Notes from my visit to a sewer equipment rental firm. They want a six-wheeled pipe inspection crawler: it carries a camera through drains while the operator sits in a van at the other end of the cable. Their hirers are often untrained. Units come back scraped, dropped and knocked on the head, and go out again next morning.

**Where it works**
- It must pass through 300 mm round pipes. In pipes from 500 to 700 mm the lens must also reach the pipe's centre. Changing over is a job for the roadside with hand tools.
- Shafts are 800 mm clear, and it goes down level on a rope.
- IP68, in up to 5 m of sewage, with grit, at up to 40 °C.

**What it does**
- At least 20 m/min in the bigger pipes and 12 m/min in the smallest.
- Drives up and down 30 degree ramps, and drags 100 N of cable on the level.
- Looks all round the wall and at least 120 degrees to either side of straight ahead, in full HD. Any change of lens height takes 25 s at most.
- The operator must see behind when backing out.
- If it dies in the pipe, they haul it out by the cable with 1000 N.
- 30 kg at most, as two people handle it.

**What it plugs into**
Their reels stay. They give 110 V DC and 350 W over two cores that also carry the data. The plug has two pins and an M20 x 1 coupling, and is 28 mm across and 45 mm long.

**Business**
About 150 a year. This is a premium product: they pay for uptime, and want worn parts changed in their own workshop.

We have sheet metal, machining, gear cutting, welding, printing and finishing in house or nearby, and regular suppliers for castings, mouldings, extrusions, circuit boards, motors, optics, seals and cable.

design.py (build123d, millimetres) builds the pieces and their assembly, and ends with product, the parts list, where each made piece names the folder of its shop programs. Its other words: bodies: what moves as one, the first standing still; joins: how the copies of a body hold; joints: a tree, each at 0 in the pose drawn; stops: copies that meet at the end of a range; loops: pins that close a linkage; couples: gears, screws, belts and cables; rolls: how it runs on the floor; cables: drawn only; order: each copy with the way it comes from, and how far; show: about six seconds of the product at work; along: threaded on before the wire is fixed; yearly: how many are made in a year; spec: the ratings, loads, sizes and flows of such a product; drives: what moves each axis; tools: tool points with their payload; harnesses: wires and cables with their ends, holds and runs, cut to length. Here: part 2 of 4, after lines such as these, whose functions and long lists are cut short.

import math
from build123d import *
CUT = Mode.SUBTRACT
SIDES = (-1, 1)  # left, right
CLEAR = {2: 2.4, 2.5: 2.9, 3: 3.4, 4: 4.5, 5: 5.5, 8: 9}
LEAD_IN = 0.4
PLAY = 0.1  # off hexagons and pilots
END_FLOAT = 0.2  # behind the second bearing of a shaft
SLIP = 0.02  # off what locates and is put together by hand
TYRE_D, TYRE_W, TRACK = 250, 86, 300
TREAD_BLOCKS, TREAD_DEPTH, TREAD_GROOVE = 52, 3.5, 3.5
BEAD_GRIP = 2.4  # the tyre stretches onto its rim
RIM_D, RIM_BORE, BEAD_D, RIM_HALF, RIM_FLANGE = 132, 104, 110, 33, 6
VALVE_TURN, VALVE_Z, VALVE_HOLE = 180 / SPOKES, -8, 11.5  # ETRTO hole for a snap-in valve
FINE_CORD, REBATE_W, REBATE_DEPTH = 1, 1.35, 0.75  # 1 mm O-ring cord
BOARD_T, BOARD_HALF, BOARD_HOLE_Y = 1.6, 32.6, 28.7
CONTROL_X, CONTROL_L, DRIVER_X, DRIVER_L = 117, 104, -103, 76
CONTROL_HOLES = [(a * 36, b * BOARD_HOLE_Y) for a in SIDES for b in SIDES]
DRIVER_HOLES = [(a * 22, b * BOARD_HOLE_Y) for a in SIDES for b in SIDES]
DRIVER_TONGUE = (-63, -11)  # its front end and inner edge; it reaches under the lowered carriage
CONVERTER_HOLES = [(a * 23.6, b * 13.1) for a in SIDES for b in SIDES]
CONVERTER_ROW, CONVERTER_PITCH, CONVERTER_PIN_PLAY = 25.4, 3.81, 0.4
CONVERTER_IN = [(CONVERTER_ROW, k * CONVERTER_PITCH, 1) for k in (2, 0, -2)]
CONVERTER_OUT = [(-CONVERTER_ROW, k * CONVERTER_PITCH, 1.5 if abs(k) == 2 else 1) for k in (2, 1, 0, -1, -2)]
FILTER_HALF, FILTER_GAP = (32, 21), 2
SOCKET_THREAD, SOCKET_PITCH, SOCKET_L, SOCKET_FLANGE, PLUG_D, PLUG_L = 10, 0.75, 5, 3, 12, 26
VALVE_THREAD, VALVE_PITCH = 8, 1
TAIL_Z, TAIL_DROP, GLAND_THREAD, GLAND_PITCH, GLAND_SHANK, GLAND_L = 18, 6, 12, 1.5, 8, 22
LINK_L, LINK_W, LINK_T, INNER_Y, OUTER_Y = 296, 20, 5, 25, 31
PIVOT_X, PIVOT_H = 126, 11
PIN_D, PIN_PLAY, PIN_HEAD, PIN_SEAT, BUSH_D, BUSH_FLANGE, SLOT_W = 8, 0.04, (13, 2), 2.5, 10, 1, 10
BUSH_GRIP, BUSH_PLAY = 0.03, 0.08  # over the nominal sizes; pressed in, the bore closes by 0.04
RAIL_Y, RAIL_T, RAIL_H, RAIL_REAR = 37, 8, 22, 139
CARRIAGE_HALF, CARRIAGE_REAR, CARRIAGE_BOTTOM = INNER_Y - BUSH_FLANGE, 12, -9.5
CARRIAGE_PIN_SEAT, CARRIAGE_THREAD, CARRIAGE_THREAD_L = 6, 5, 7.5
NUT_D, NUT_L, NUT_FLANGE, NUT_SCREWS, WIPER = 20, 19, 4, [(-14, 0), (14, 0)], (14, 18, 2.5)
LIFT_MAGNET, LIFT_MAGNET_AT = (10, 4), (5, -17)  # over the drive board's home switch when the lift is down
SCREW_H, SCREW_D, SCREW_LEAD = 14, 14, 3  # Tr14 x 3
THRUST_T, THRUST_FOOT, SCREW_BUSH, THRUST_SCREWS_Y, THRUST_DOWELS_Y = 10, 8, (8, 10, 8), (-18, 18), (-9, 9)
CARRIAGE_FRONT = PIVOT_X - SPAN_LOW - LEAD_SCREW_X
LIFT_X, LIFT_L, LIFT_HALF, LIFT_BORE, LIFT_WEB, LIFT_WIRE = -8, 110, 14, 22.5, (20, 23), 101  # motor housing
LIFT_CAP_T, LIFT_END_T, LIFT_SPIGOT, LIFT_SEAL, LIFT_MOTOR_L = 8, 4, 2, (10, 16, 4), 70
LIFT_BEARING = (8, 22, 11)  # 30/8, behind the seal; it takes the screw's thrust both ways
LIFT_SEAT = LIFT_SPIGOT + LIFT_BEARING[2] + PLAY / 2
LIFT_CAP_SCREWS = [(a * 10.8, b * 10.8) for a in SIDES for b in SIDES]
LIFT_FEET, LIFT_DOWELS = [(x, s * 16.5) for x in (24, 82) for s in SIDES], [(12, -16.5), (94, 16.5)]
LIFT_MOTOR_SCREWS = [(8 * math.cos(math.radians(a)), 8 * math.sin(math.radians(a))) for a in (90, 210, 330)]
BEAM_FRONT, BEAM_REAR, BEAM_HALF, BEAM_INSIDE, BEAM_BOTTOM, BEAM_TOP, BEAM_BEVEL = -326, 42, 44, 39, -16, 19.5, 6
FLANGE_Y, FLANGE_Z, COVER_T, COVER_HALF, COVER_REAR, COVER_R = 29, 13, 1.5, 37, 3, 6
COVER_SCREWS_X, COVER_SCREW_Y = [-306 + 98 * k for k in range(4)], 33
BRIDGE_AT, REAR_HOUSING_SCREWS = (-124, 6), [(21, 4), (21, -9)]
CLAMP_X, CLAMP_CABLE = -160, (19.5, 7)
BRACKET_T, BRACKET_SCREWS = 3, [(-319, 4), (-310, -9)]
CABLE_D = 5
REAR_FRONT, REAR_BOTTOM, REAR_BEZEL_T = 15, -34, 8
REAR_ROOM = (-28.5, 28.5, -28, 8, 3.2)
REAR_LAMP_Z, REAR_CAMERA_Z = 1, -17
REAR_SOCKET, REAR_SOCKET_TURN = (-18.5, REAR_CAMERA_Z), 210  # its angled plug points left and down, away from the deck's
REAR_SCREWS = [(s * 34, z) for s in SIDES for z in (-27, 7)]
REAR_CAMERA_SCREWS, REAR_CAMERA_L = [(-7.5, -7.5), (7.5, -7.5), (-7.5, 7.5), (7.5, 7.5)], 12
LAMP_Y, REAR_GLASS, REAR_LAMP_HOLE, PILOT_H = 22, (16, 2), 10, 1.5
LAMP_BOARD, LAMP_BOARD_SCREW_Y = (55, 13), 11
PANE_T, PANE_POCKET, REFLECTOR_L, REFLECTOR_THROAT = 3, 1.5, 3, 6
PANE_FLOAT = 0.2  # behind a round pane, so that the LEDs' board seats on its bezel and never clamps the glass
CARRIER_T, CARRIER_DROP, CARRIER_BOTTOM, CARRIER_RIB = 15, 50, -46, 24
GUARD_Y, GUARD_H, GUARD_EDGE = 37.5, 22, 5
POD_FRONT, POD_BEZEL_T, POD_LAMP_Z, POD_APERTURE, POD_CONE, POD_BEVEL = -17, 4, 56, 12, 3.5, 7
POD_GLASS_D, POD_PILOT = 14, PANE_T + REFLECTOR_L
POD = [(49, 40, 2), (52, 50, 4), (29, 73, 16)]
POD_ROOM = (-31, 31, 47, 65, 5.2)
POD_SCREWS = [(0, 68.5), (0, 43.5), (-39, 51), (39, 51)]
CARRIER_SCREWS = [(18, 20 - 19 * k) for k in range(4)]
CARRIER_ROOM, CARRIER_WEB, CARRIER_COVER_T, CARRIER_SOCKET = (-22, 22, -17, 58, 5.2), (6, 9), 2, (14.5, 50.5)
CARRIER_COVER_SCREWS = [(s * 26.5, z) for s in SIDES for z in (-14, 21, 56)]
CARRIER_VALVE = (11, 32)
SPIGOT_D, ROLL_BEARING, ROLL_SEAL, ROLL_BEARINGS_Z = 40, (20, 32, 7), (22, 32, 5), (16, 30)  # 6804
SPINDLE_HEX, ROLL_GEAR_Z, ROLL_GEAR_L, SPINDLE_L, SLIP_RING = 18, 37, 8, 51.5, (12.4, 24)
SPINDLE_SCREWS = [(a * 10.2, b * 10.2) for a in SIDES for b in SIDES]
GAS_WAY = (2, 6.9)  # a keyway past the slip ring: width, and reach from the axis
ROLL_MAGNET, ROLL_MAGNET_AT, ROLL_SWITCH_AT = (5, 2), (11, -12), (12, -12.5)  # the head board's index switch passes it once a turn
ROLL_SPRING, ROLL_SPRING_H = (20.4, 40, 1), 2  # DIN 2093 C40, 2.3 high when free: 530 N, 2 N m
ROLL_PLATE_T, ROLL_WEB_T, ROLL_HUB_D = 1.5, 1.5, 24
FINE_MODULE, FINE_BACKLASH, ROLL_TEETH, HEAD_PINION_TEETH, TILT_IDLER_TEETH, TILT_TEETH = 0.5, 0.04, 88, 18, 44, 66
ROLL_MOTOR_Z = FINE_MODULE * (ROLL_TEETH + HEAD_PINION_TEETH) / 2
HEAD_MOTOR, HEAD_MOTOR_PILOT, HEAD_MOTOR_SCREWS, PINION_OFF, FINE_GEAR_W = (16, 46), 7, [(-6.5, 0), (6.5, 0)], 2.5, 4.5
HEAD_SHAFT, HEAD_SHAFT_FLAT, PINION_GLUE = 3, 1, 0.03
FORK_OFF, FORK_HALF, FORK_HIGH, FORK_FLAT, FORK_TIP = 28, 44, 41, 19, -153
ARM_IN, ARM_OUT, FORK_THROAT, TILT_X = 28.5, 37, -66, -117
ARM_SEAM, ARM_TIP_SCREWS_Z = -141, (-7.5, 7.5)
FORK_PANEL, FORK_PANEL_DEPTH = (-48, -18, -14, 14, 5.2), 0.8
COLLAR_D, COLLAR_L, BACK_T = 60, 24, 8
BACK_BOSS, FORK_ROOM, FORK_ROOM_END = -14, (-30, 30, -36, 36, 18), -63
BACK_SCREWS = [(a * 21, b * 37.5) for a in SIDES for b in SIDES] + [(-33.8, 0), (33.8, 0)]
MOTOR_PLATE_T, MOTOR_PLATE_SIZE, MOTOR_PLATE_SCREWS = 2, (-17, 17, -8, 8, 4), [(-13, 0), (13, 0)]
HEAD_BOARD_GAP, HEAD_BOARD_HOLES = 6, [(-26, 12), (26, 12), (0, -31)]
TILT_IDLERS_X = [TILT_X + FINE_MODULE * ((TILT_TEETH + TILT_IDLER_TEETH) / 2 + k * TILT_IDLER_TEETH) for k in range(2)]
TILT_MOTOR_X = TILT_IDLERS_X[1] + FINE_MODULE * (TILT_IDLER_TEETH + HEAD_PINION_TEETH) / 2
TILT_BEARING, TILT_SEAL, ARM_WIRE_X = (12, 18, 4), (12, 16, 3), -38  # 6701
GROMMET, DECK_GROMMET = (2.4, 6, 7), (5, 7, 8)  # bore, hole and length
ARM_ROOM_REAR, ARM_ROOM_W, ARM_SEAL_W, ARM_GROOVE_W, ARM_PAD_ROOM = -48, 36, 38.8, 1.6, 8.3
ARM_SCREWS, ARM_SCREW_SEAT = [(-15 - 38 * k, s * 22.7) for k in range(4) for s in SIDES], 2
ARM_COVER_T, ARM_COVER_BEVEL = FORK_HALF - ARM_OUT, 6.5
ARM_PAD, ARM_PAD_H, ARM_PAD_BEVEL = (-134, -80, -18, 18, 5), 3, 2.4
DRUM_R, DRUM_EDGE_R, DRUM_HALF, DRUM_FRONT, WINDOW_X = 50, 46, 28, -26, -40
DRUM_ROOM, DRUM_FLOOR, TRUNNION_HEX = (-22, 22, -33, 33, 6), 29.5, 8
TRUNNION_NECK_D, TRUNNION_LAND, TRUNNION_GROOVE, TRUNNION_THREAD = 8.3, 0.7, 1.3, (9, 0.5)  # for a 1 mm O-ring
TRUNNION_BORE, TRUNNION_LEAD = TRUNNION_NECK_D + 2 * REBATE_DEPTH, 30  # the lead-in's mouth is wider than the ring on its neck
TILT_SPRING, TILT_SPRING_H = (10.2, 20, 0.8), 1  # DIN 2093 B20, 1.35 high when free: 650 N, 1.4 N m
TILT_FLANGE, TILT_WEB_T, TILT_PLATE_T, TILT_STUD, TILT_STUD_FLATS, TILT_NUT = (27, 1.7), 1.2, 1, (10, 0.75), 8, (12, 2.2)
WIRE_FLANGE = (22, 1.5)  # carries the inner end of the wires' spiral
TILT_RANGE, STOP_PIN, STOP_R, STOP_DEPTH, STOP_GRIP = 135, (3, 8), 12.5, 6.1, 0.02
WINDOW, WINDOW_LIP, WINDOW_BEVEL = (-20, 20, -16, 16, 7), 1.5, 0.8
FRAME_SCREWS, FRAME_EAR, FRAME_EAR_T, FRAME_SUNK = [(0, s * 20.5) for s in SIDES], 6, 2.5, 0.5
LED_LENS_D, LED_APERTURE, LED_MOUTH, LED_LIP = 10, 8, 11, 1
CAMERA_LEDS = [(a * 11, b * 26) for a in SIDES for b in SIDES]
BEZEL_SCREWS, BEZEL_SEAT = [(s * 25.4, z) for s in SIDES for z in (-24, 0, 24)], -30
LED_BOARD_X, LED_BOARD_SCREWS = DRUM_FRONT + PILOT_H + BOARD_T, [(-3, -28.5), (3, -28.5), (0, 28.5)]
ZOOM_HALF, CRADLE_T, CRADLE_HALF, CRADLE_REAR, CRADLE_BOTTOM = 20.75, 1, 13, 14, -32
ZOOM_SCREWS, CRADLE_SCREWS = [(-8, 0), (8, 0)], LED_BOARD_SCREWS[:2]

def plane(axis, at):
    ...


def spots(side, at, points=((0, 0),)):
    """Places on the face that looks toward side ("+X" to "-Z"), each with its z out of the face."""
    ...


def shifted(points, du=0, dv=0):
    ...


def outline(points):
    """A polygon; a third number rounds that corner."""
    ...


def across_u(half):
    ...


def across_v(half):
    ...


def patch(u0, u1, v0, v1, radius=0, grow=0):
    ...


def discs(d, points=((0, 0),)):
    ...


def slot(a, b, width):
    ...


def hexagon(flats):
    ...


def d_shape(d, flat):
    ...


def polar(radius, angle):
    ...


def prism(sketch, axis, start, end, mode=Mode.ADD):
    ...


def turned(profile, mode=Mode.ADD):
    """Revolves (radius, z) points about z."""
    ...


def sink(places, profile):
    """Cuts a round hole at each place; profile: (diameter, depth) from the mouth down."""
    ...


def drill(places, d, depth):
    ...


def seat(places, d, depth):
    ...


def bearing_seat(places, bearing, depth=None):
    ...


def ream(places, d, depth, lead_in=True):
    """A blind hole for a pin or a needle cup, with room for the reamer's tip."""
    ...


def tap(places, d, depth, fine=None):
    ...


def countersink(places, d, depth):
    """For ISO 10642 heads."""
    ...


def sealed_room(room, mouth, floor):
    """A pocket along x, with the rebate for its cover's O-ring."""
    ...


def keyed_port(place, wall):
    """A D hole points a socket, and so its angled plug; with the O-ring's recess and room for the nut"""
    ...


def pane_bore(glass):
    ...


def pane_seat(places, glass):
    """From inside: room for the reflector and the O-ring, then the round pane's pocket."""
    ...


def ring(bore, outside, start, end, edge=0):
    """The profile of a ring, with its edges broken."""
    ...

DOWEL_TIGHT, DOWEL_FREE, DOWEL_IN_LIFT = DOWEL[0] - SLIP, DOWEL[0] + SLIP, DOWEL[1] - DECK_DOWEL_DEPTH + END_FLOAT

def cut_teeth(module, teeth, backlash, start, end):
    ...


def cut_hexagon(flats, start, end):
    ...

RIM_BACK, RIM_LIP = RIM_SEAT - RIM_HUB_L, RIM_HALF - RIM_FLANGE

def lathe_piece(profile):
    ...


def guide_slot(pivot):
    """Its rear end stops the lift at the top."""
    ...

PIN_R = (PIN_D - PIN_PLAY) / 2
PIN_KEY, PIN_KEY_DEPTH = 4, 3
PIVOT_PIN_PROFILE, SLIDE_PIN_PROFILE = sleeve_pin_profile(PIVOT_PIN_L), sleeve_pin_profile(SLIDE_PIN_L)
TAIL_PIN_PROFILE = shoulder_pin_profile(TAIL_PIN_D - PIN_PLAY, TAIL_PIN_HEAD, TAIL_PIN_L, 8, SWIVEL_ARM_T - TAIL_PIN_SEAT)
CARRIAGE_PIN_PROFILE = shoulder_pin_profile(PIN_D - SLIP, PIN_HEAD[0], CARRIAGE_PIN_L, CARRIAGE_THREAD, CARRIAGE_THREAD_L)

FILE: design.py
def socket_pin(profile):
    with BuildPart() as pin:
        turned(profile)
        prism(hexagon(PIN_KEY), "Z", PIN_HEAD[1] - PIN_KEY_DEPTH, PIN_HEAD[1], CUT)
    return pin.part


def make_pivot_pin():
    return socket_pin(PIVOT_PIN_PROFILE)


def make_slide_pin():
    return socket_pin(SLIDE_PIN_PROFILE)


def make_tail_pin():
    return socket_pin(TAIL_PIN_PROFILE)


def make_carriage_pin():
    """Its shank sits in the carriage and takes the top stop's 6.7 N m, with 135 MPa; the thread only keeps it in"""
    return socket_pin(CARRIAGE_PIN_PROFILE)


ROLLER_BORE = PIN_D + 0.03


def roller_profile(collar, tread):
    """The tread runs in a slot; the collar keeps the link off the wall."""
    r = (SLOT_W - PLAY) / 2
    return [(ROLLER_BORE / 2, -collar), (7, -collar), (7, -PLAY), (r, -PLAY), (r, tread - 0.3), (r - 0.3, tread), (ROLLER_BORE / 2, tread)]


RAIL_ROLLER_PROFILE = roller_profile(RAIL_Y - INNER_Y - LINK_T - PLAY, RAIL_T)
BEAM_ROLLER_PROFILE = roller_profile(BEAM_INSIDE - OUTER_Y - LINK_T, BEAM_HALF - BEAM_INSIDE)
SPACER_PROFILE = ring(PIN_D, 14, 0, BEAM_INSIDE - INNER_Y - LINK_T - PLAY)
CROSS_SHAFT_HALF = [(6, CARRIAGE_HALF - PLAY), (PIN_R, CARRIAGE_HALF - PLAY), (PIN_R, BEAM_INSIDE - LEAD_IN), (PIN_R - LEAD_IN, BEAM_INSIDE), (0, BEAM_INSIDE)]
CROSS_SHAFT_PROFILE, CROSS_SHAFT_THREAD = [(r, -z) for r, z in CROSS_SHAFT_HALF[::-1]] + CROSS_SHAFT_HALF, 8.5


def make_rail_roller():
    return lathe_piece(RAIL_ROLLER_PROFILE)


def make_beam_roller():
    return lathe_piece(BEAM_ROLLER_PROFILE)


def make_link_spacer():
    return lathe_piece(SPACER_PROFILE)


def make_cross_shaft():
    with BuildPart() as shaft:
        turned(CROSS_SHAFT_PROFILE)
        tap(spots("+Z", BEAM_INSIDE) + spots("-Z", -BEAM_INSIDE), 4, CROSS_SHAFT_THREAD)
    return shaft.part


def make_carriage():
    with BuildPart() as carriage:
        up = SCREW_H - PIVOT_H
        prism(patch(-CARRIAGE_HALF, CARRIAGE_HALF, CARRIAGE_BOTTOM, 15.5, 2), "X", -CARRIAGE_FRONT, CARRIAGE_REAR)
        seat(spots("+X", CARRIAGE_REAR, [(0, up)]), NUT_D, CARRIAGE_REAR + CARRIAGE_FRONT)
        drill(spots("-Z", CARRIAGE_BOTTOM, [LIFT_MAGNET_AT]), LIFT_MAGNET[0] + PLAY, LIFT_MAGNET[1] + 0.5)  # epoxy covers the magnet
        tap(spots("+X", CARRIAGE_REAR, shifted(NUT_SCREWS, 0, up)), 3, 6.8)
        pins = spots("+Y", CARRIAGE_HALF) + spots("-Y", -CARRIAGE_HALF)
        seat(pins, PIN_D, CARRIAGE_PIN_SEAT)
        drill(pins, CARRIAGE_THREAD, CARRIAGE_HALF)
    return carriage.part


def make_thrust_block():
    """Steadies the lead screw's tip, and takes the carriage's thrust when the lift is down. From the screw's axis in its rear face."""
    with BuildPart() as block:
        prism(across_u([(23, -SCREW_H), (23, THRUST_FOOT - SCREW_H), (13, THRUST_FOOT - SCREW_H), (13, 12, 11)]), "X", -THRUST_T, 0)
        seat(spots("+X", 0), SCREW_BUSH[1], THRUST_T)
        ream(spots("-Z", -SCREW_H, [(-THRUST_T / 2, y) for y in THRUST_DOWELS_Y]), DOWEL_TIGHT, DOWEL_IN_LIFT)
        drill(spots("+Z", THRUST_FOOT - SCREW_H, [(-THRUST_T / 2, y) for y in THRUST_SCREWS_Y]), CLEAR[4], THRUST_FOOT)
    return block.part


LIFT_SECTION = (-LIFT_HALF, LIFT_HALF, -LIFT_HALF, LIFT_HALF, 3)


def make_lift_housing():
    """From the lead screw's axis in its front face."""
    with BuildPart() as housing:
        prism(across_u([(21, -SCREW_H), (21, -5), (LIFT_HALF, -5), (LIFT_HALF, LIFT_HALF - 1.5), (LIFT_HALF - 1.5, LIFT_HALF)]), "X", 0, LIFT_L)
        for side, x, depth in (("-X", 0, LIFT_SPIGOT + 0.5), ("+X", LIFT_L, LIFT_L - LIFT_WEB[1])):
            drill(spots(side, x), LIFT_BORE, depth)
            drill(spots(side, x), LIFT_BORE + 2 * REBATE_W, REBATE_DEPTH)
            tap(spots(side, x, LIFT_CAP_SCREWS), 2.5, 5)
        drill(spots("-X", 0), LIFT_BEARING[1], LIFT_SEAT)
        drill(spots("-X", 0), LIFT_BEARING[1] - 2, LIFT_WEB[0])
        drill(spots("-X", LIFT_WEB[0]), 10, 3)
        drill(spots("-X", LIFT_WEB[0], LIFT_MOTOR_SCREWS), CLEAR[2], 3)
        tap(spots("-Z", -SCREW_H, LIFT_FEET), 3, 6)
        ream(spots("-Z", -SCREW_H, LIFT_DOWELS), DOWEL_TIGHT, DOWEL_IN_LIFT)
        drill(spots("-Z", -SCREW_H, [(LIFT_WIRE, 0)]), 7, 6)
    return housing.part


def lift_cap(thickness):
    prism(patch(*LIFT_SECTION, grow=-0.2), "Z", 0, thickness)
    prism(discs(LIFT_BORE - PLAY / 2), "Z", -LIFT_SPIGOT, 0)
    drill(spots("+Z", thickness, LIFT_CAP_SCREWS), CLEAR[2.5], thickness)


def make_lift_seal_cap():
    with BuildPart() as cap:
        lift_cap(LIFT_CAP_T)
        seat(spots("+Z", LIFT_CAP_T), *LIFT_SEAL[1:])
        drill(spots("+Z", LIFT_CAP_T), LIFT_SEAL[1] - 2, LIFT_CAP_T + LIFT_SPIGOT)
        drill(spots("-Z", -LIFT_SPIGOT), LIFT_BEARING[1] - 3, 0.5)  # the spigot bears on the outer ring alone
    return cap.part


def make_lift_end_cap():
    with BuildPart() as cap:
        lift_cap(LIFT_END_T)
    return cap.part


# Beam

def make_right_beam():
    with BuildPart() as beam:
        section = [(BEAM_INSIDE, BEAM_BOTTOM), (BEAM_HALF, BEAM_BOTTOM), (BEAM_HALF, BEAM_TOP - BEAM_BEVEL), (BEAM_HALF - BEAM_BEVEL, BEAM_TOP),
                   (FLANGE_Y, BEAM_TOP), (FLANGE_Y, FLANGE_Z), (BEAM_INSIDE, FLANGE_Z)]
        prism(outline(section), "X", BEAM_FRONT, BEAM_REAR)
        prism(guide_slot((0, 0)), "Y", BEAM_INSIDE, BEAM_HALF, CUT)
        drill(spots("+Y", BEAM_HALF, [(0, 0), BRIDGE_AT, *REAR_HOUSING_SCREWS]), CLEAR[4], BEAM_HALF - BEAM_INSIDE)
        drill(spots("+Y", BEAM_HALF, BRACKET_SCREWS), 4, BEAM_HALF - BEAM_INSIDE)
        drill(spots("+Z", BEAM_TOP, [(x, COVER_SCREW_Y) for x in (*COVER_SCREWS_X, CLAMP_X)]), 3, BEAM_TOP - FLANGE_Z)
    return beam.part


def make_left_beam():
    right = make_right_beam()
    with BuildPart() as beam:
        add(right)
        mirror(about=Plane.XZ, mode=Mode.REPLACE)
    return beam.part


COVER_SCREWS = [(x, s * COVER_SCREW_Y) for s in SIDES for x in COVER_SCREWS_X]


def make_beam_cover():
    with BuildPart() as cover:
        prism(patch(BEAM_FRONT + 0.5, COVER_REAR - 0.5, -COVER_HALF, COVER_HALF, COVER_R), "Z", 0, COVER_T)
        drill(spots("+Z", COVER_T, COVER_SCREWS), CLEAR[3], COVER_T)
    return cover.part


def make_beam_bridge():
    """Ties the beam's sides above the cable"""
    with BuildPart() as bridge:
        under = FLANGE_Z - BRIDGE_AT[1]
        prism(across_u([(24, under), (24, -4), (BEAM_INSIDE, -4), (BEAM_INSIDE, under), (FLANGE_Y - 0.2, under), (FLANGE_Y - 0.2, under + 6)]), "X", -5, 5)
        tap(spots("+Y", BEAM_INSIDE) + spots("-Y", -BEAM_INSIDE), 4, 8.5)
    return bridge.part


CLAMP_T, CLAMP_SQUEEZE = 12, 0.4


def make_cable_clamp():
    """Two halves close on the head cable"""
    with BuildPart() as clamp:
        screw = COVER_SCREW_Y - CLAMP_CABLE[0]
        prism(patch(-5, screw + 4.5, 0, CLAMP_T / 2) - discs(CABLE_D - CLAMP_SQUEEZE), "X", -4, 4)
        drill(spots("+Z", CLAMP_T / 2, [(0, screw)]), CLEAR[3], CLAMP_T)
    return clamp.part


CARRIER_X = BEAM_FRONT - CARRIER_T
BRACKET_HOLES = shifted(CARRIER_SCREWS, CARRIER_X - BEAM_FRONT, -CARRIER_DROP) + shifted(BRACKET_SCREWS, -BEAM_FRONT)


def make_bracket():
    """From the beam's front end."""
    with BuildPart() as bracket:
        foot = CARRIER_BOTTOM - CARRIER_DROP
        prism(outline([(-9, foot, 4), (11, foot, 8), (11, -26, 8), (48, -21, 2), (48, -9, 2), (23, -9, 3), (23, 12, 2), (0.5, 12, 2), (0.5, -11, 1), (-9, -11, 2)]), "Z", 0, BRACKET_T)
        drill(spots("+Z", BRACKET_T, BRACKET_HOLES), CLEAR[4], BRACKET_T)
    return bracket.part


def make_rear_housing():
    with BuildPart() as housing:
        prism(across_u([(BEAM_INSIDE, REAR_BOTTOM, 4), (BEAM_INSIDE, FLANGE_Z)]), "X", REAR_FRONT, BEAM_REAR)
        prism(patch(COVER_REAR, BEAM_REAR, PLAY - FLANGE_Y, FLANGE_Y - PLAY), "Z", FLANGE_Z, BEAM_TOP)
        sealed_room(REAR_ROOM, BEAM_REAR, REAR_FRONT + 3)
        tap(spots("+X", BEAM_REAR, REAR_SCREWS), 2.5, 6)
        tap(spots("+Y", BEAM_INSIDE, REAR_HOUSING_SCREWS) + spots("-Y", -BEAM_INSIDE, REAR_HOUSING_SCREWS), 4, 6.5)
    return housing.part


LAMPS = [(s * LAMP_Y, 0) for s in SIDES]


def lamp_board_seat(z, pilot):
    """The lamp board's threads in a bezel, and room for its solder joints."""
    tap(spots("-Z", -pilot, [(s * LAMP_BOARD_SCREW_Y, z) for s in SIDES]), 2, 3.2)
    drill(spots("-Z", -pilot, [(0, z)]), 9, 2.5)


def make_rear_bezel():
    with BuildPart() as bezel:
        prism(across_u([(BEAM_HALF, REAR_BOTTOM, 9), (BEAM_HALF, BEAM_TOP - BEAM_BEVEL), (BEAM_HALF - BEAM_BEVEL, BEAM_TOP)]), "Z", 0, REAR_BEZEL_T)
        chamfer(bezel.edges().group_by(Axis.Z)[-1], 1.5)
        prism(patch(*REAR_ROOM, grow=-PLAY), "Z", -PILOT_H, 0)
        lamp_board_seat(REAR_LAMP_Z, PILOT_H)
        lamps, lens = spots("+Z", REAR_BEZEL_T, shifted(LAMPS, 0, REAR_LAMP_Z)), spots("+Z", REAR_BEZEL_T, [(0, REAR_CAMERA_Z)])
        seat(lamps + lens, REAR_GLASS[0], REAR_GLASS[1] + 0.5)  # this housing holds no gas, and the water presses its panes onto their seats
        drill(lamps, REAR_LAMP_HOLE, REAR_BEZEL_T + PILOT_H)
        drill(lens, 12.5, REAR_BEZEL_T + PILOT_H)
        tap(spots("-Z", -PILOT_H, shifted(REAR_CAMERA_SCREWS, 0, REAR_CAMERA_Z)), 2, 4.7)
        keyed_port(Pos(*REAR_SOCKET, REAR_BEZEL_T) * Rot(0, 0, REAR_SOCKET_TURN), REAR_BEZEL_T + PILOT_H)
        sink(spots("+Z", REAR_BEZEL_T, REAR_SCREWS), [(5.2, 0), (5.2, 3), (CLEAR[2.5], 3), (CLEAR[2.5], REAR_BEZEL_T)])
    return bezel.part


# Head carrier

def guard_ribs():
    """Beside the head's collar."""
    return slot((-GUARD_Y, -38), (-GUARD_Y, 22), 12) + slot((GUARD_Y, -38), (GUARD_Y, 22), 12)


def make_carrier():
    with BuildPart() as carrier:
        prism(guard_ribs(), "X", -GUARD_H, 0)
        fillet(carrier.edges().group_by(Axis.X)[0], GUARD_EDGE)
        prism(across_u([(BEAM_HALF, CARRIER_BOTTOM, 6), (BEAM_HALF, POD[0][1])]), "X", 0, CARRIER_RIB)
        prism(patch(-31, 31, -50, 50) + patch(-50, 50, CARRIER_DROP + BEAM_BOTTOM, 50), "X", CARRIER_T, CARRIER_RIB, CUT)
        prism(across_u(POD), "X", POD_FRONT, CARRIER_T)
        for s in SIDES:
            under = POD[0][1]
            prism(outline([(CARRIER_T - POD_BEVEL, under), (CARRIER_T, under), (CARRIER_T, under + POD_BEVEL)]), "Y", s * BEAM_HALF, s * POD[1][0], CUT)
        sealed_room(POD_ROOM, POD_FRONT, -5)
        sealed_room(CARRIER_ROOM, CARRIER_T, CARRIER_WEB[1])
        prism(patch(-19, 19, 50, 57.5, 3.2), "X", -5, CARRIER_WEB[1], CUT)  # wire way to the lamps
        prism(patch(-21, 21, 24, 57.5, 5.2), "X", 3, CARRIER_WEB[1], CUT)  # room for the socket's wires
        seat(spots("-X", 0), SPIGOT_D, CARRIER_WEB[0])
        drill(spots("-X", 0), 12, CARRIER_WEB[1])
        drill(spots("-X", 0, SPINDLE_SCREWS), CLEAR[3], CARRIER_WEB[1])
        tap(spots("-X", POD_FRONT, POD_SCREWS), 2, 5)
        tap(spots("+X", CARRIER_T, CARRIER_COVER_SCREWS), 2.5, 7)
        tap(spots("+Y", BEAM_HALF, CARRIER_SCREWS) + spots("-Y", -BEAM_HALF, CARRIER_SCREWS), 4, 8.5)
    return carrier.part


def make_lamp_bezel():
    with BuildPart() as bezel:
        prism(across_u(POD), "Z", 0, POD_BEZEL_T)
        chamfer(bezel.edges().group_by(Axis.Z)[-1], 1)
        prism(patch(*POD_ROOM, grow=-PLAY), "Z", -POD_PILOT, 0)
        lamp_board_seat(POD_LAMP_Z, POD_PILOT)
        lamps = shifted(LAMPS, 0, POD_LAMP_Z)
        sink(spots("+Z", POD_BEZEL_T, lamps), [(POD_APERTURE + 2 * POD_CONE, 0), (POD_APERTURE, POD_CONE), (POD_APERTURE, POD_BEZEL_T)])
        pane_seat(spots("-Z", -POD_PILOT, lamps), POD_GLASS_D)
        sink(spots("+Z", POD_BEZEL_T, POD_SCREWS), [(4.3, 0), (4.3, 2), (CLEAR[2], 2), (CLEAR[2], POD_BEZEL_T)])
    return bezel.part


def reflector_profile(glass, aperture):
    """It stands on the LEDs' board, in heat paste, and backs a pane and its O-ring"""
    r, top = (pane_bore(glass) - PLAY) / 2, REFLECTOR_L - PANE_FLOAT
    return [(REFLECTOR_THROAT / 2, 0), (r, 0), (r, top), (aperture / 2, top), (REFLECTOR_THROAT / 2, 0.5)]


POD_REFLECTOR_PROFILE, LED_REFLECTOR_PROFILE = reflector_profile(POD_GLASS_D, POD_APERTURE), reflector_profile(LED_LENS_D, LED_APERTURE)


def make_pod_reflector():
    return lathe_piece(POD_REFLECTOR_PROFILE)


def make_led_reflector():
    return lathe_piece(LED_REFLECTOR_PROFILE)


def make_carrier_cover():
    with BuildPart() as cover:
        prism(patch(-30, 30, -21, 62, 4), "Z", 0, CARRIER_COVER_T)
        prism(patch(*CARRIER_ROOM, grow=-PLAY), "Z", -PILOT_H, 0)
        drill(spots("+Z", CARRIER_COVER_T, CARRIER_COVER_SCREWS), CLEAR[2.5], CARRIER_COVER_T)
        drill(spots("+Z", CARRIER_COVER_T, [CARRIER_SOCKET]), SOCKET_THREAD, CARRIER_COVER_T + PILOT_H)
        drill(spots("+Z", CARRIER_COVER_T, [CARRIER_VALVE]), VALVE_THREAD, CARRIER_COVER_T + PILOT_H)
    return cover.part


# Roll axis

SPIGOT_R, SPINDLE_R, SPINDLE_NUT_Z = SPIGOT_D / 2 - SLIP, ROLL_BEARING[0] / 2 - 0.005, ROLL_GEAR_Z + ROLL_GEAR_L  # g5: the nut clamps the inner rings
ROLL_PLATE_Z, ROLL_TEETH_Z = ROLL_GEAR_Z + ROLL_SPRING_H, SPINDLE_NUT_Z - FINE_GEAR_W
SPINDLE_HEX_Z = ROLL_PLATE_Z - 0.4
SPINDLE_PROFILE = [(5.5, 0), (SPIGOT_R - 0.5, 0), (SPIGOT_R, 0.5), (SPIGOT_R, 2), (18.85, 2), (18.85, 4), (SPIGOT_R, 4), (SPIGOT_R, 9), (ROLL_SEAL[0] / 2, 9),
                   (ROLL_SEAL[0] / 2, ROLL_BEARINGS_Z[0] - 0.8), (ROLL_SEAL[0] / 2 - 0.3, ROLL_BEARINGS_Z[0]), (SPINDLE_R, ROLL_BEARINGS_Z[0]), (SPINDLE_R, SPINDLE_HEX_Z - 0.6),
                   (9.7, SPINDLE_HEX_Z), (9.7, SPINDLE_NUT_Z - 1.3), (7.8, SPINDLE_NUT_Z - 1.3), (7.8, SPINDLE_NUT_Z + 0.3), (8.5, SPINDLE_NUT_Z + 0.3), (8.5, SPINDLE_L - 0.7), (7.8, SPINDLE_L),
                   (6.25, SPINDLE_L), (6.25, SPINDLE_L - SLIP_RING[1]), (4.5, SPINDLE_L - SLIP_RING[1]), (4.5, 1)]


def make_roll_spindle():
    """Stands still in the carrier; its M17 x 1 takes a KM3 nut"""
    with BuildPart() as spindle:
        turned(SPINDLE_PROFILE)
        cut_hexagon(SPINDLE_HEX, SPINDLE_HEX_Z, SPINDLE_NUT_Z - 1.3)
        prism(patch(0, GAS_WAY[1], -GAS_WAY[0] / 2, GAS_WAY[0] / 2), "Z", 0, SPINDLE_L, CUT)
        tap(spots("-Z", 0, SPINDLE_SCREWS), 3, 5.8)
    return spindle.part


BEARING_SPACER_PROFILE = ring(ROLL_BEARING[0] + PLAY, 23.5, 0, ROLL_BEARINGS_Z[1] - ROLL_BEARINGS_Z[0] - ROLL_BEARING[2])


def make_bearing_spacer():
    """Takes the lock nut's force past the balls"""
    return lathe_piece(BEARING_SPACER_PROFILE)


def fine_tip(teeth):
    return FINE_MODULE * (teeth + 2)


ROLL_RECESS_R, ROLL_JOURNAL_R = ROLL_SPRING[1] / 2, (ROLL_HUB_D - PIN_PLAY) / 2
ROLL_GEAR_PROFILE = [*ring(ROLL_HUB_D, fine_tip(ROLL_TEETH), 0, FINE_GEAR_W)[:3], (ROLL_RECESS_R, FINE_GEAR_W), (ROLL_RECESS_R, ROLL_WEB_T), (ROLL_HUB_D / 2 + 0.3, ROLL_WEB_T),
                     (ROLL_HUB_D / 2, ROLL_WEB_T - 0.3)]
ROLL_HUB_PROFILE = [(SPINDLE_HEX / 2, END_FLOAT), (ROLL_JOURNAL_R, END_FLOAT), (ROLL_JOURNAL_R, ROLL_WEB_T), (ROLL_RECESS_R - 0.25, ROLL_WEB_T), (ROLL_RECESS_R - 0.25, FINE_GEAR_W),
                    (SPINDLE_HEX / 2, FINE_GEAR_W)]
HEAD_PINION_PROFILE = ring(2 * HEAD_SHAFT_FLAT - 0.1, fine_tip(HEAD_PINION_TEETH), 0, FINE_GEAR_W)
TILT_IDLER_PROFILE = [(2.015, 0), (4, 0), *ring(8, fine_tip(TILT_IDLER_TEETH), 0.5, 4.6), (4, 5.1), (2.015, 5.1)]


def fine_gear(profile, teeth):
    turned(profile)
    cut_teeth(FINE_MODULE, teeth, FINE_BACKLASH, min(p[1] for p in profile), max(p[1] for p in profile))


def make_roll_gear():
    """Its web slips between the hub's flange and the clutch plate"""
    with BuildPart() as wheel:
        fine_gear(ROLL_GEAR_PROFILE, ROLL_TEETH)
    return wheel.part


def make_roll_hub():
    """It carries the index magnet, so that a slip doesn't move the zero"""
    with BuildPart() as hub:
        turned(ROLL_HUB_PROFILE)
        prism(hexagon(SPINDLE_HEX), "Z", 0, FINE_GEAR_W, CUT)
        drill(spots("+Z", FINE_GEAR_W, [ROLL_MAGNET_AT]), ROLL_MAGNET[0] + PLAY, ROLL_MAGNET[1])
    return hub.part


def make_roll_clutch_plate():
    with BuildPart() as plate:
        prism(discs(ROLL_SPRING[1] + 1) - hexagon(SPINDLE_HEX + PLAY), "Z", 0, ROLL_PLATE_T)
    return plate.part


def make_head_pinion():
    with BuildPart() as pinion:
        fine_gear(HEAD_PINION_PROFILE, HEAD_PINION_TEETH)
        prism(d_shape(HEAD_SHAFT, HEAD_SHAFT_FLAT), "Z", 0, FINE_GEAR_W, CUT)
    return pinion.part


def make_tilt_idler():
    with BuildPart() as idler:
        fine_gear(TILT_IDLER_PROFILE, TILT_IDLER_TEETH)
    return idler.part


def fork_section():
    top = FORK_HALF + FORK_FLAT - FORK_HIGH
    return across_u([(top, -FORK_HIGH), (FORK_HALF, -FORK_FLAT), (FORK_HALF, FORK_FLAT), (top, FORK_HIGH)])


SPINDLE_X = FORK_OFF + CARRIER_WEB[0]
MOTOR_PLATE_X = SPINDLE_X - SPINDLE_NUT_Z - PINION_OFF + MOTOR_PLATE_T  # puts the pinion in line with the roll gear
TILT_MOTOR_Y, TILT_MOTOR_SEAT, ARM_MIDDLE = ARM_OUT - MOTOR_PLATE_T, HEAD_MOTOR[0] + 0.5, (ARM_IN + ARM_OUT) / 2

def make_roll_housing():
    """The fork's back, with its bearings and gear room."""
    with BuildPart() as housing:
        prism(fork_section(), "X", -BACK_T, 0)
        prism(discs(COLLAR_D), "X", 0, COLLAR_L)
        prism(patch(*FORK_ROOM, grow=-PLAY / 2), "X", BACK_BOSS, -BACK_T)
        floor = SPINDLE_X - ROLL_GEAR_Z
        prism(discs(fine_tip(ROLL_TEETH) + 3) + slot((0, 0), (0, ROLL_MOTOR_Z), 13), "X", BACK_BOSS, floor, CUT)
        prism(Pos(0, ROLL_MOTOR_Z) * patch(*MOTOR_PLATE_SIZE, grow=SLIP), "X", BACK_BOSS, MOTOR_PLATE_X, CUT)
        seat(spots("-X", floor), ROLL_BEARING[1], ROLL_BEARING[2] + END_FLOAT)  # H7: the front bearing floats
        bearing_seat(spots("+X", COLLAR_L), ROLL_BEARING, COLLAR_L - SPINDLE_X + ROLL_BEARINGS_Z[0] + ROLL_BEARING[2])
        drill(spots("+X", COLLAR_L), 28, COLLAR_L - floor)
        drill(spots("+X", 0, BACK_SCREWS), CLEAR[2.5], BACK_T)
        tap(spots("-X", BACK_BOSS, HEAD_BOARD_HOLES) + spots("-X", MOTOR_PLATE_X, shifted(MOTOR_PLATE_SCREWS, 0, ROLL_MOTOR_Z)), 2.5, 5.5)
    return housing.part


def make_motor_plate():
    with BuildPart() as plate:
        prism(patch(*MOTOR_PLATE_SIZE), "Z", -MOTOR_PLATE_T, 0)
        drill(spots("+Z", 0), HEAD_MOTOR_PILOT, MOTOR_PLATE_T)
        drill(spots("+Z", 0, MOTOR_PLATE_SCREWS), CLEAR[2.5], MOTOR_PLATE_T)
        countersink(spots("+Z", 0, HEAD_MOTOR_SCREWS), 2, MOTOR_PLATE_T)
    return plate.part


def arm_room(width):
    return slot((TILT_X, 0), (ARM_ROOM_REAR, 0), width)


STOP_HOLE = STOP_PIN[0] - STOP_GRIP
ARM_TIP_SCREWS = [(s * ARM_MIDDLE, z) for s in SIDES for z in ARM_TIP_SCREWS_Z]


def make_fork():
    with BuildPart() as fork:
        prism(fork_section(), "X", ARM_SEAM, -BACK_T)
        prism(across_v([(ARM_SEAM, 27), (TILT_X, FORK_HIGH + 1), (0, FORK_HIGH + 1)]), "Y", -ARM_OUT, ARM_OUT, Mode.INTERSECT)
        prism(patch(-ARM_IN, ARM_IN, -50, 50), "X", ARM_SEAM, FORK_THROAT, CUT)
        prism(patch(*FORK_PANEL), "Z", FORK_HIGH - FORK_PANEL_DEPTH, FORK_HIGH, CUT)
        tap(spots("-X", ARM_SEAM, ARM_TIP_SCREWS), 2.5, 5)
        sealed_room(FORK_ROOM, -BACK_T, FORK_ROOM_END)
        tap(spots("+X", -BACK_T, BACK_SCREWS), 2.5, 5)
        wall = ARM_OUT - FORK_ROOM[1]
        for s, side in zip(SIDES, ("-Y", "+Y")):
            trunnion = spots(side, s * ARM_OUT, [(TILT_X, 0)])
            bearing_seat(trunnion, TILT_BEARING)
            drill(trunnion, TILT_SEAL[1], TILT_BEARING[2] + TILT_SEAL[2])
            drill(trunnion, 13, ARM_OUT - ARM_IN)
            prism(arm_room(ARM_SEAL_W + ARM_GROOVE_W) - arm_room(ARM_SEAL_W - ARM_GROOVE_W), "Y", s * ARM_OUT, s * (ARM_OUT - REBATE_DEPTH), CUT)
            tap(spots(side, s * ARM_OUT, ARM_SCREWS), 2, 4.7)
        drill(spots("+Y", ARM_OUT, [(TILT_MOTOR_X, 0)]), TILT_MOTOR_SEAT, ARM_OUT + TILT_MOTOR_Y)  # the tilt motor's seat, cut through the other wall
        drill(spots("-Y", -ARM_OUT, [(ARM_WIRE_X, 0)]), CLEAR[2], wall)  # lets the gas into the gear room
        drill(spots("-Y", -ARM_OUT, [(TILT_MOTOR_X, 0)]), HEAD_MOTOR_PILOT, wall)
        countersink(spots("-Y", -ARM_OUT, [(TILT_MOTOR_X, u) for u, _ in HEAD_MOTOR_SCREWS]), 2, wall)
        sink(spots("-Y", -ARM_OUT, [(x, 0) for x in TILT_IDLERS_X]), [(3.98, 0), (3.98, 5), (3.8, 5), (3.8, 6)])
        ream(spots("-Y", -ARM_OUT, [(TILT_X + STOP_R, 0)]), STOP_HOLE, STOP_DEPTH, lead_in=False)
        drill(spots("+Y", ARM_OUT, [(ARM_WIRE_X, 0)]), GROMMET[1], wall)
    return fork.part


def arm_flank(bottom):
    prism(patch(FORK_TIP, 30, -FORK_FLAT - ARM_COVER_T, FORK_FLAT + ARM_COVER_T, ARM_SEAM - FORK_TIP), "Z", bottom, ARM_COVER_T)
    chamfer(edges().group_by(Axis.Z)[-1], ARM_COVER_BEVEL)


def make_arm_tip():
    """Takes the knocks beside the camera's window."""
    with BuildPart() as tip:
        arm_flank(ARM_IN - ARM_OUT)
        split(bisect_by=Plane.YZ.offset(ARM_SEAM), keep=Keep.BOTTOM)
        drill(spots("-X", FORK_TIP, [(z, ARM_MIDDLE - ARM_OUT) for z in ARM_TIP_SCREWS_Z]), CLEAR[2.5], ARM_SEAM - FORK_TIP)
    return tip.part


def make_arm_cover():
    with BuildPart() as cover:
        arm_flank(0)
        split(bisect_by=Plane.YZ.offset(-BACK_T), keep=Keep.BOTTOM)
        split(bisect_by=Plane.YZ.offset(ARM_SEAM + 0.4))
        prism(patch(*ARM_PAD), "Z", ARM_COVER_T, ARM_COVER_T + ARM_PAD_H)
        chamfer(cover.edges().group_by(Axis.Z)[-1], ARM_PAD_BEVEL)
        prism(arm_room(ARM_ROOM_W), "Z", 0, 5.3, CUT)
        prism(patch(-130, -84, -13, 13, 6), "Z", 0, ARM_PAD_ROOM, CUT)
        for x, y in ARM_SCREWS:
            prism(slot((x, y), (x, 2 * y), 4.3), "Z", ARM_SCREW_SEAT, ARM_COVER_T, CUT)
        drill(spots("-Z", 0, ARM_SCREWS), CLEAR[2], ARM_SCREW_SEAT)
    return cover.part


# Camera

# The trunnions slide into their bearings, g5, and their shoulders leave the drum its end float
TRUNNION_R, TRUNNION_L, DRUM_WALL = TILT_BEARING[0] / 2 - 0.005, ARM_OUT - DRUM_HALF + END_FLOAT / 2, DRUM_HALF - DRUM_ROOM[1]
NECK_R, LAND_R, NECK_Z, TRUNNION_START = TRUNNION_NECK_D / 2, (TRUNNION_BORE - PLAY / 2) / 2, -TRUNNION_LAND - TRUNNION_GROOVE, 0.3 - DRUM_WALL
TRUNNION_NECK = [(TRUNNION_THREAD[0] / 2 - 0.4, TRUNNION_START), (TRUNNION_THREAD[0] / 2, TRUNNION_START + 0.4), (TRUNNION_THREAD[0] / 2, NECK_Z), (NECK_R, NECK_Z), (NECK_R, -TRUNNION_LAND),
                 (LAND_R, -TRUNNION_LAND), (LAND_R, 0), (TRUNNION_R - 0.2, 0), (TRUNNION_R, 0.6), (TRUNNION_R, TRUNNION_L), (6.9, TRUNNION_L)]
TILT_WHEEL_Z = TRUNNION_L + 0.3
TILT_WEB_Z = TILT_WHEEL_Z + TILT_FLANGE[1]
TILT_PLATE_Z = TILT_WEB_Z + TILT_WEB_T
TILT_NUT_Z = TILT_PLATE_Z + TILT_PLATE_T + TILT_SPRING_H
DRIVE_TRUNNION_END, WIRE_TRUNNION_END = TILT_NUT_Z + TILT_NUT[1] + 0.4, TRUNNION_L + WIRE_FLANGE[1]
DRIVE_TRUNNION_PROFILE = [(0, TRUNNION_START), *TRUNNION_NECK, *ring(13.8, TILT_FLANGE[0], TILT_WHEEL_Z, TILT_WEB_Z)[:3], (TILT_STUD[0] / 2, TILT_WEB_Z),
                          (TILT_STUD[0] / 2, DRIVE_TRUNNION_END - 0.4), (TILT_STUD[0] / 2 - 0.4, DRIVE_TRUNNION_END), (0, DRIVE_TRUNNION_END)]
WIRE_TRUNNION_PROFILE = [(3.5, TRUNNION_START), *TRUNNION_NECK, *ring(13.8, WIRE_FLANGE[0], TILT_WHEEL_Z, WIRE_TRUNNION_END)[:3], (4, WIRE_TRUNNION_END), (3, WIRE_TRUNNION_END - 1),
                         (3, TRUNNION_START + 0.5)]
WIRE_TRUNNION_KEY = (6, TRUNNION_L - 3, WIRE_TRUNNION_END)
TILT_BORE, TILT_RECESS_R, TILT_WEB = TILT_STUD[0] + 0.03, TILT_FLANGE[0] / 2 + 1, (TILT_FLANGE[1], TILT_FLANGE[1] + TILT_WEB_T)
TILT_WHEEL_PROFILE = [(TILT_BORE / 2, TILT_WEB[0] + 0.3), (TILT_BORE / 2 + 0.3, TILT_WEB[0]), (TILT_RECESS_R, TILT_WEB[0]), *ring(2 * TILT_RECESS_R, fine_tip(TILT_TEETH), 0, FINE_GEAR_W),
                      (TILT_RECESS_R, TILT_WEB[1]), (TILT_BORE / 2, TILT_WEB[1])]


def stop_notch():
    """The fork's pin runs in it; its ends spare the camera's wires and give the encoder its zero, also after a slip"""
    end = math.radians(TILT_RANGE) - PLAY / STOP_R
    with BuildSketch(mode=Mode.PRIVATE) as sketch:
        SlotArc(Edge.make_three_point_arc(*[polar(STOP_R, a) for a in (-end, 0, end)]), STOP_PIN[0] + 2 * PLAY)
    return sketch.sketch


def make_drive_trunnion():
    """Its flange is one face of the tilt clutch; the flats on its M10 x 0.75 stud key the other"""
    with BuildPart() as trunnion:
        turned(DRIVE_TRUNNION_PROFILE)
        cut_hexagon(TRUNNION_HEX, -DRUM_WALL, NECK_Z)
        prism(stop_notch(), "Z", TILT_WHEEL_Z, TILT_WEB_Z, CUT)
        for s in SIDES:
            prism(patch(-TILT_STUD[0], TILT_STUD[0], s * TILT_STUD_FLATS / 2, s * TILT_STUD[0]), "Z", TILT_PLATE_Z - END_FLOAT, DRIVE_TRUNNION_END, CUT)
        tap(spots("-Z", TRUNNION_START), 4, 8)
    return trunnion.part


def make_tilt_wheel():
    """Its web slips between the trunnion's flange and the clutch plate"""
    with BuildPart() as wheel:
        fine_gear(TILT_WHEEL_PROFILE, TILT_TEETH)
    return wheel.part


def make_tilt_clutch_plate():
    with BuildPart() as plate:
        hole = discs(TILT_STUD[0] + 2 * PLAY) & patch(-TILT_STUD[0], TILT_STUD[0], -TILT_STUD_FLATS / 2, TILT_STUD_FLATS / 2, grow=PLAY)
        prism(discs(TILT_SPRING[1] + 1) - hole, "Z", 0, TILT_PLATE_T)
    return plate.part


def make_wire_trunnion():
    """Hollow, M9 x 0.5"""
    with BuildPart() as trunnion:
        turned(WIRE_TRUNNION_PROFILE)
        prism(hexagon(WIRE_TRUNNION_KEY[0]), "Z", *WIRE_TRUNNION_KEY[1:], CUT)
    return trunnion.part


DRUM_PROFILE = [(0, -DRUM_HALF), (DRUM_EDGE_R, -DRUM_HALF), (DRUM_R, -13, 60), (DRUM_R, 13, 60), (DRUM_EDGE_R, DRUM_HALF), (0, DRUM_HALF)]


def make_camera_shell():
    with BuildPart() as shell:
        revolve(outline(DRUM_PROFILE), Axis.Y)
        split(bisect_by=Plane.YZ.offset(DRUM_FRONT))
        sealed_room(DRUM_ROOM, DRUM_FRONT, DRUM_FLOOR)
        prism(hexagon(TRUNNION_HEX), "Y", -DRUM_HALF, 0, CUT)
        drill(spots("+Y", DRUM_HALF), TRUNNION_THREAD[0], DRUM_WALL)
        sink(spots("+Y", DRUM_HALF) + spots("-Y", -DRUM_HALF),
             [(TRUNNION_BORE + 2 * LEAD_IN, 0), (TRUNNION_BORE, LEAD_IN / math.tan(math.radians(TRUNNION_LEAD))), (TRUNNION_BORE, PLAY - NECK_Z)])
        tap(spots("-X", DRUM_FRONT, BEZEL_SCREWS), 2, 5)
    return shell.part


PANE_X, LED_MOUTH_X = WINDOW_X + WINDOW_LIP, DRUM_FRONT + PILOT_H - REFLECTOR_L - PANE_T - LED_LIP
FRAME_X = DRUM_FRONT + PILOT_H - FRAME_SUNK
FRAME_SEAT = FRAME_X - FRAME_EAR_T


def make_camera_bezel():
    with BuildPart() as bezel:
        back = DRUM_FRONT + PILOT_H
        prism(across_v([(DRUM_FRONT, 42), (DRUM_FRONT - 1.5, 42), (WINDOW_X, 21)]), "Y", -DRUM_HALF, DRUM_HALF)
        prism(across_u([(13, -42, 20), (DRUM_HALF, -37.5, 3), (DRUM_HALF, 37.5, 3), (13, 42, 20)]), "X", WINDOW_X, DRUM_FRONT, Mode.INTERSECT)
        prism(patch(*DRUM_ROOM, grow=-PLAY), "X", DRUM_FRONT, back)
        # The window's bevelled lip, its pocket, and the room for O-ring and frame with a lead-in
        prism(patch(*WINDOW, grow=-WINDOW_LIP), "X", WINDOW_X, PANE_X, CUT)
        extrude(plane("X", WINDOW_X) * patch(*WINDOW, grow=WINDOW_BEVEL - WINDOW_LIP), WINDOW_BEVEL, taper=45, mode=CUT)
        prism(patch(*WINDOW, grow=PLAY / 2), "X", PANE_X, back, CUT)
        prism(patch(*WINDOW, grow=REBATE_DEPTH), "X", PANE_X + PANE_POCKET, back, CUT)
        mouth = patch(*WINDOW, grow=REBATE_DEPTH + LEAD_IN)
        extrude(plane("X", FRAME_SEAT) * mouth, -LEAD_IN, taper=45, mode=CUT)
        prism(mouth + slot(*FRAME_SCREWS, FRAME_EAR + 1.5), "X", FRAME_SEAT, back, CUT)
        tap(spots("+X", FRAME_SEAT, FRAME_SCREWS), 2, 4.2)
        pane_seat(spots("+X", back, CAMERA_LEDS), LED_LENS_D)
        sink(spots("-X", WINDOW_X, CAMERA_LEDS), [(LED_MOUTH, 0), (LED_MOUTH, LED_MOUTH_X - WINDOW_X), (LED_APERTURE, LED_MOUTH_X - WINDOW_X), (LED_APERTURE, back - WINDOW_X)])
        for y, z in BEZEL_SCREWS:
            prism(slot((y, z), (2 * y, z), 4.3), "X", WINDOW_X, BEZEL_SEAT, CUT)
        drill(spots("-X", BEZEL_SEAT, BEZEL_SCREWS), CLEAR[2], DRUM_FRONT - BEZEL_SEAT)
        tap(spots("+X", back, LED_BOARD_SCREWS), 2, 4.2)
    return bezel.part


def make_window_frame():
    """Backs the window and its O-ring against knocks from outside"""
    with BuildPart() as frame:
        wall = patch(*WINDOW, grow=REBATE_DEPTH - PLAY)
        prism(wall, "X", PANE_X + PANE_T + PLAY / 2, FRAME_X)
        with BuildSketch(plane("X", FRAME_SEAT)) as flange:
            add([wall, slot(*FRAME_SCREWS, FRAME_EAR)])
            fillet(flange.vertices().sort_by_distance((0, 0, 0))[:4], 1.6)
        extrude(amount=FRAME_EAR_T)
        prism(patch(*WINDOW, grow=-WINDOW_LIP), "X", PANE_X, FRAME_X, CUT)
        countersink(spots("+X", FRAME_X, FRAME_SCREWS), 2, FRAME_EAR_T)
    return frame.part


def make_cradle():
    """Holds the zoom module"""
    with BuildPart() as cradle:
        under, inside = -ZOOM_HALF - CRADLE_T, LED_BOARD_X + CRADLE_T
        prism(outline([(CRADLE_REAR, -ZOOM_HALF), (LED_BOARD_X, -ZOOM_HALF, 2 * CRADLE_T), (LED_BOARD_X, CRADLE_BOTTOM), (inside, CRADLE_BOTTOM),
                       (inside, under, CRADLE_T), (CRADLE_REAR, under)]), "Y", -CRADLE_HALF, CRADLE_HALF)
        drill(spots("-Z", under, ZOOM_SCREWS), CLEAR[2], CRADLE_T)
        drill(spots("+X", inside, CRADLE_SCREWS), CLEAR[2], CRADLE_T)
    return cradle.part


# Circuit boards

def bare_board(shape, holes, d):
    with BuildPart() as board:
        prism(shape, "Z", 0, BOARD_T)
        drill(spots("+Z", BOARD_T, holes), d, BOARD_T)
    return board.part


def make_control_board():
    return bare_board(patch(-CONTROL_L / 2, CONTROL_L / 2, -BOARD_HALF, BOARD_HALF, 2), CONTROL_HOLES, 3.2)


def make_drive_board():
    end, (tip, edge) = DRIVER_L / 2, DRIVER_TONGUE
    corners = [(tip, -BOARD_HALF), (end, -BOARD_HALF), (end, BOARD_HALF), (-end, BOARD_HALF), (-end, edge), (tip, edge)]
    return bare_board(outline([(*corner, 2) for corner in corners]), DRIVER_HOLES, 3.2)


def make_filter_board():
    """It is soldered onto the converter's pins."""
    x, y = FILTER_HALF
    holes = [discs(d + CONVERTER_PIN_PLAY, [(u, v)]) for u, v, d in CONVERTER_IN + CONVERTER_OUT]
    return bare_board(across_u([(x, -y, 2), (x, y, 7)]) - holes, CONVERTER_HOLES, 3.2)


def make_head_board():
    return bare_board(across_u([(29.5, -35.5, 17.5), (29.5, 16, 1)]) - discs(5.1), HEAD_BOARD_HOLES, 2.7)


def make_led_board():
    return bare_board(patch(*DRUM_ROOM, grow=-0.5) - discs(27), LED_BOARD_SCREWS, 2.2)


def make_lamp_board():
    return bare_board(patch(-LAMP_BOARD[0] / 2, LAMP_BOARD[0] / 2, -LAMP_BOARD[1] / 2, LAMP_BOARD[1] / 2, 3), [(s * LAMP_BOARD_SCREW_Y, 0) for s in SIDES], 2.2)


# Bought parts

CAP_HEAD = {2: (3.8, 1.5), 2.5: (4.5, 2), 3: (5.5, 2.5), 4: (7, 3), 5: (8.5, 4), 8: (13, 6)}
BUTTON_HEAD = {2.5: (4.7, 1.5, 1.5), 3: (5.7, 1.65, 2), 4: (7.6, 2.2, 2.5)}


def make_screw(standard, d, length):
    tip = [(0, -length), (0.38 * d, -length), (d / 2, 0.12 * d - length)]
    if standard == "ISO4762":
        (across, key), top = CAP_HEAD[d], d
        head = [(d / 2, 0), (across / 2, 0), (across / 2, 0.9 * d), (across / 2 - 0.09 * d, d)]
    elif standard == "ISO7380":
        across, top, key = BUTTON_HEAD[d]
        head = [(d / 2, 0), (across / 2, 0), (across / 2, 0.15 * top), (0.44 * across, 0.52 * top, top), (0.6 * key, top)]
    elif standard == "ISO10642":
        head, top, key = [(d / 2, -0.62 * d), (1.12 * d, 0)], 0, 0.625 * d
    else:
        head, top, key = [(d / 2, 0)], 0, d / 2
    with BuildPart() as screw:
        turned([*tip, *head, (0, top)])
        prism(hexagon(key), "Z", top - 0.45 * d, top, CUT)
    return screw.part


def make_ring(bore, outside, width, edge=0):
    return lathe_piece(ring(bore, outside, 0, width, edge))


def make_dowel(d, length):
    return lathe_piece([(0, 0), (0.42 * d, 0), (d / 2, 0.08 * d), (d / 2, length - 0.08 * d), (0.42 * d, length), (0, length)])


def make_inner_ring(bore, outside, width):
    return make_ring(bore, bore + 0.32 * (outside - bore), width)


def make_outer_ring(bore, outside, width):
    return make_ring(bore + 0.32 * (outside - bore) + 0.6, outside, width)


def make_lip_seal(shaft, outside, width):
    r, rim = shaft / 2, outside / 2
    return lathe_piece([(rim, 0), (rim, width), (r + 0.4, width), (r - 0.12, 0.35 * width), (r + 0.3, 0.2 * width), (r + 0.4 * (rim - r), 0.2 * width),
                        (r + 0.5 * (rim - r), 0.7 * width), (r + 0.7 * (rim - r), 0.7 * width), (r + 0.7 * (rim - r), 0)])


def make_o_ring(line, cord):
    """As it lies along the edge of that sketch."""
    path = line.faces()[0].outer_wire()
    with BuildPart() as seal:
        with BuildSketch(Plane(path @ 0, z_dir=path % 0)):
            Circle(cord / 2)
        sweep(path=path)
    return seal.part


def make_round_o_ring(bore, cord):
    with BuildPart() as seal:
        Torus((bore + cord) / 2, cord / 2)
    return seal.part


def make_radial_o_ring(neck):
    return make_round_o_ring(neck + REBATE_DEPTH - FINE_CORD, FINE_CORD)


def make_cover_o_ring(room):
    return make_o_ring(patch(*room, grow=REBATE_W / 2), FINE_CORD)


def make_flanged_bush(pin, outside, length, flange):
    bore, r, top = (pin + BUSH_PLAY) / 2, (outside + BUSH_GRIP) / 2, BUSH_FLANGE - PLAY / 2
    return lathe_piece([(bore, -length), (r, -length), (r, 0), (flange / 2, 0), (flange / 2, top), (bore, top)])


def make_disc_spring(bore, outside, thickness, height):
    """As fitted, with its rim on z = 0."""
    return lathe_piece([(outside / 2, 0), (outside / 2, thickness), (bore / 2, height), (bore / 2, height - thickness)])


def make_needle_bearing(bore, outside, width):
    return make_ring(bore + 0.06, outside + 0.03, width, 0.3)


def make_nut(d, flats, height):
    with BuildPart() as nut:
        prism((hexagon(flats) & discs(1.13 * flats)) - discs(d), "Z", 0, height)
    return nut.part


def make_gland():
    with BuildPart() as gland:
        prism(hexagon(15) - discs(CABLE_D), "Z", 0, 3.5)
        turned([(CABLE_D / 2, -GLAND_SHANK), (GLAND_THREAD / 2, -GLAND_SHANK), (GLAND_THREAD / 2, 5.5), (8.4, 5.5), (8.4, 16), (6, GLAND_L), (CABLE_D / 2, GLAND_L)])
        prism(discs(20) - hexagon(15), "Z", 5.5, GLAND_L, CUT)
    return gland.part


def make_grommet(bore, hole, length):
    r = hole / 2 + 0.15
    return lathe_piece([(bore / 2, -1), (r + 1, -1), (r + 1, 0), (r, 0), (r, length - 0.5), (r - 0.3, length), (bore / 2, length)])


def make_tyre_valve():
    """Its stem looks out between two spokes"""
    with BuildPart() as valve:
        neck = VALVE_HOLE / 2 + 0.3
        turned([(0, -6), (6.8, -6), (6.8, -3.5), (neck, -3.5), (neck, 0), (6.8, 0), (4, 7), (4, 14, 3), (0, 14)])
        prism(discs(7.6, [(0, 10)]), "Y", 0, 20)
    return valve.part


def make_tyre():
    r, half, bead, lip = TYRE_D / 2, TYRE_W / 2, (BEAD_D - BEAD_GRIP) / 2, RIM_LIP
    under, span = r - TREAD_DEPTH, 360 / TREAD_BLOCKS - math.degrees(TREAD_GROOVE / r)
    carcass = across_v([(bead, lip), (RIM_D / 2 + 0.3, lip), (68, 37, 8), (86, half + 1.5, 35), (99, 40.5), (100, 41.3), (102, 40.5), (103, 38), (under - 5.5, 23.5), (under, 7.5)])
    air = across_v([(bead - 1, lip - 8), (RIM_D / 2 + 4, lip - 6), (73, 34, 7), (95, 39, 15), (under - 6, 17, 15)])
    middle = [(under - 1, -6.5), (r, -6.5), (r, 6.5), (under - 1, 6.5)]
    beside = [(under - 2, 9), (r - 0.5, 9), (r - 5, 22), (under - 6.5, 22)]
    shoulder = [(under - 8.5, 24.5), (r - 6.3, 24.5), (r - 11.5, 33, 14), (106, 38.5), (103.5, 35.5)]
    rows = [(middle, 0)] + [([(p[0], s * p[1], *p[2:]) for p in row], stagger) for row, stagger in ((beside, 0.5), (shoulder, 0)) for s in SIDES]
    blocks = [(Solid.revolve((Plane.XZ * outline(row)).face(), span, Axis.Z), stagger) for row, stagger in rows]
    with BuildPart() as tyre:
        revolve(Plane.XZ * (carcass - air), Axis.Z)
        add([Rot(0, 0, (k + stagger) * 360 / TREAD_BLOCKS - 0.3 * span) * block for block, stagger in blocks for k in range(TREAD_BLOCKS)], clean=False)
    return tyre.part
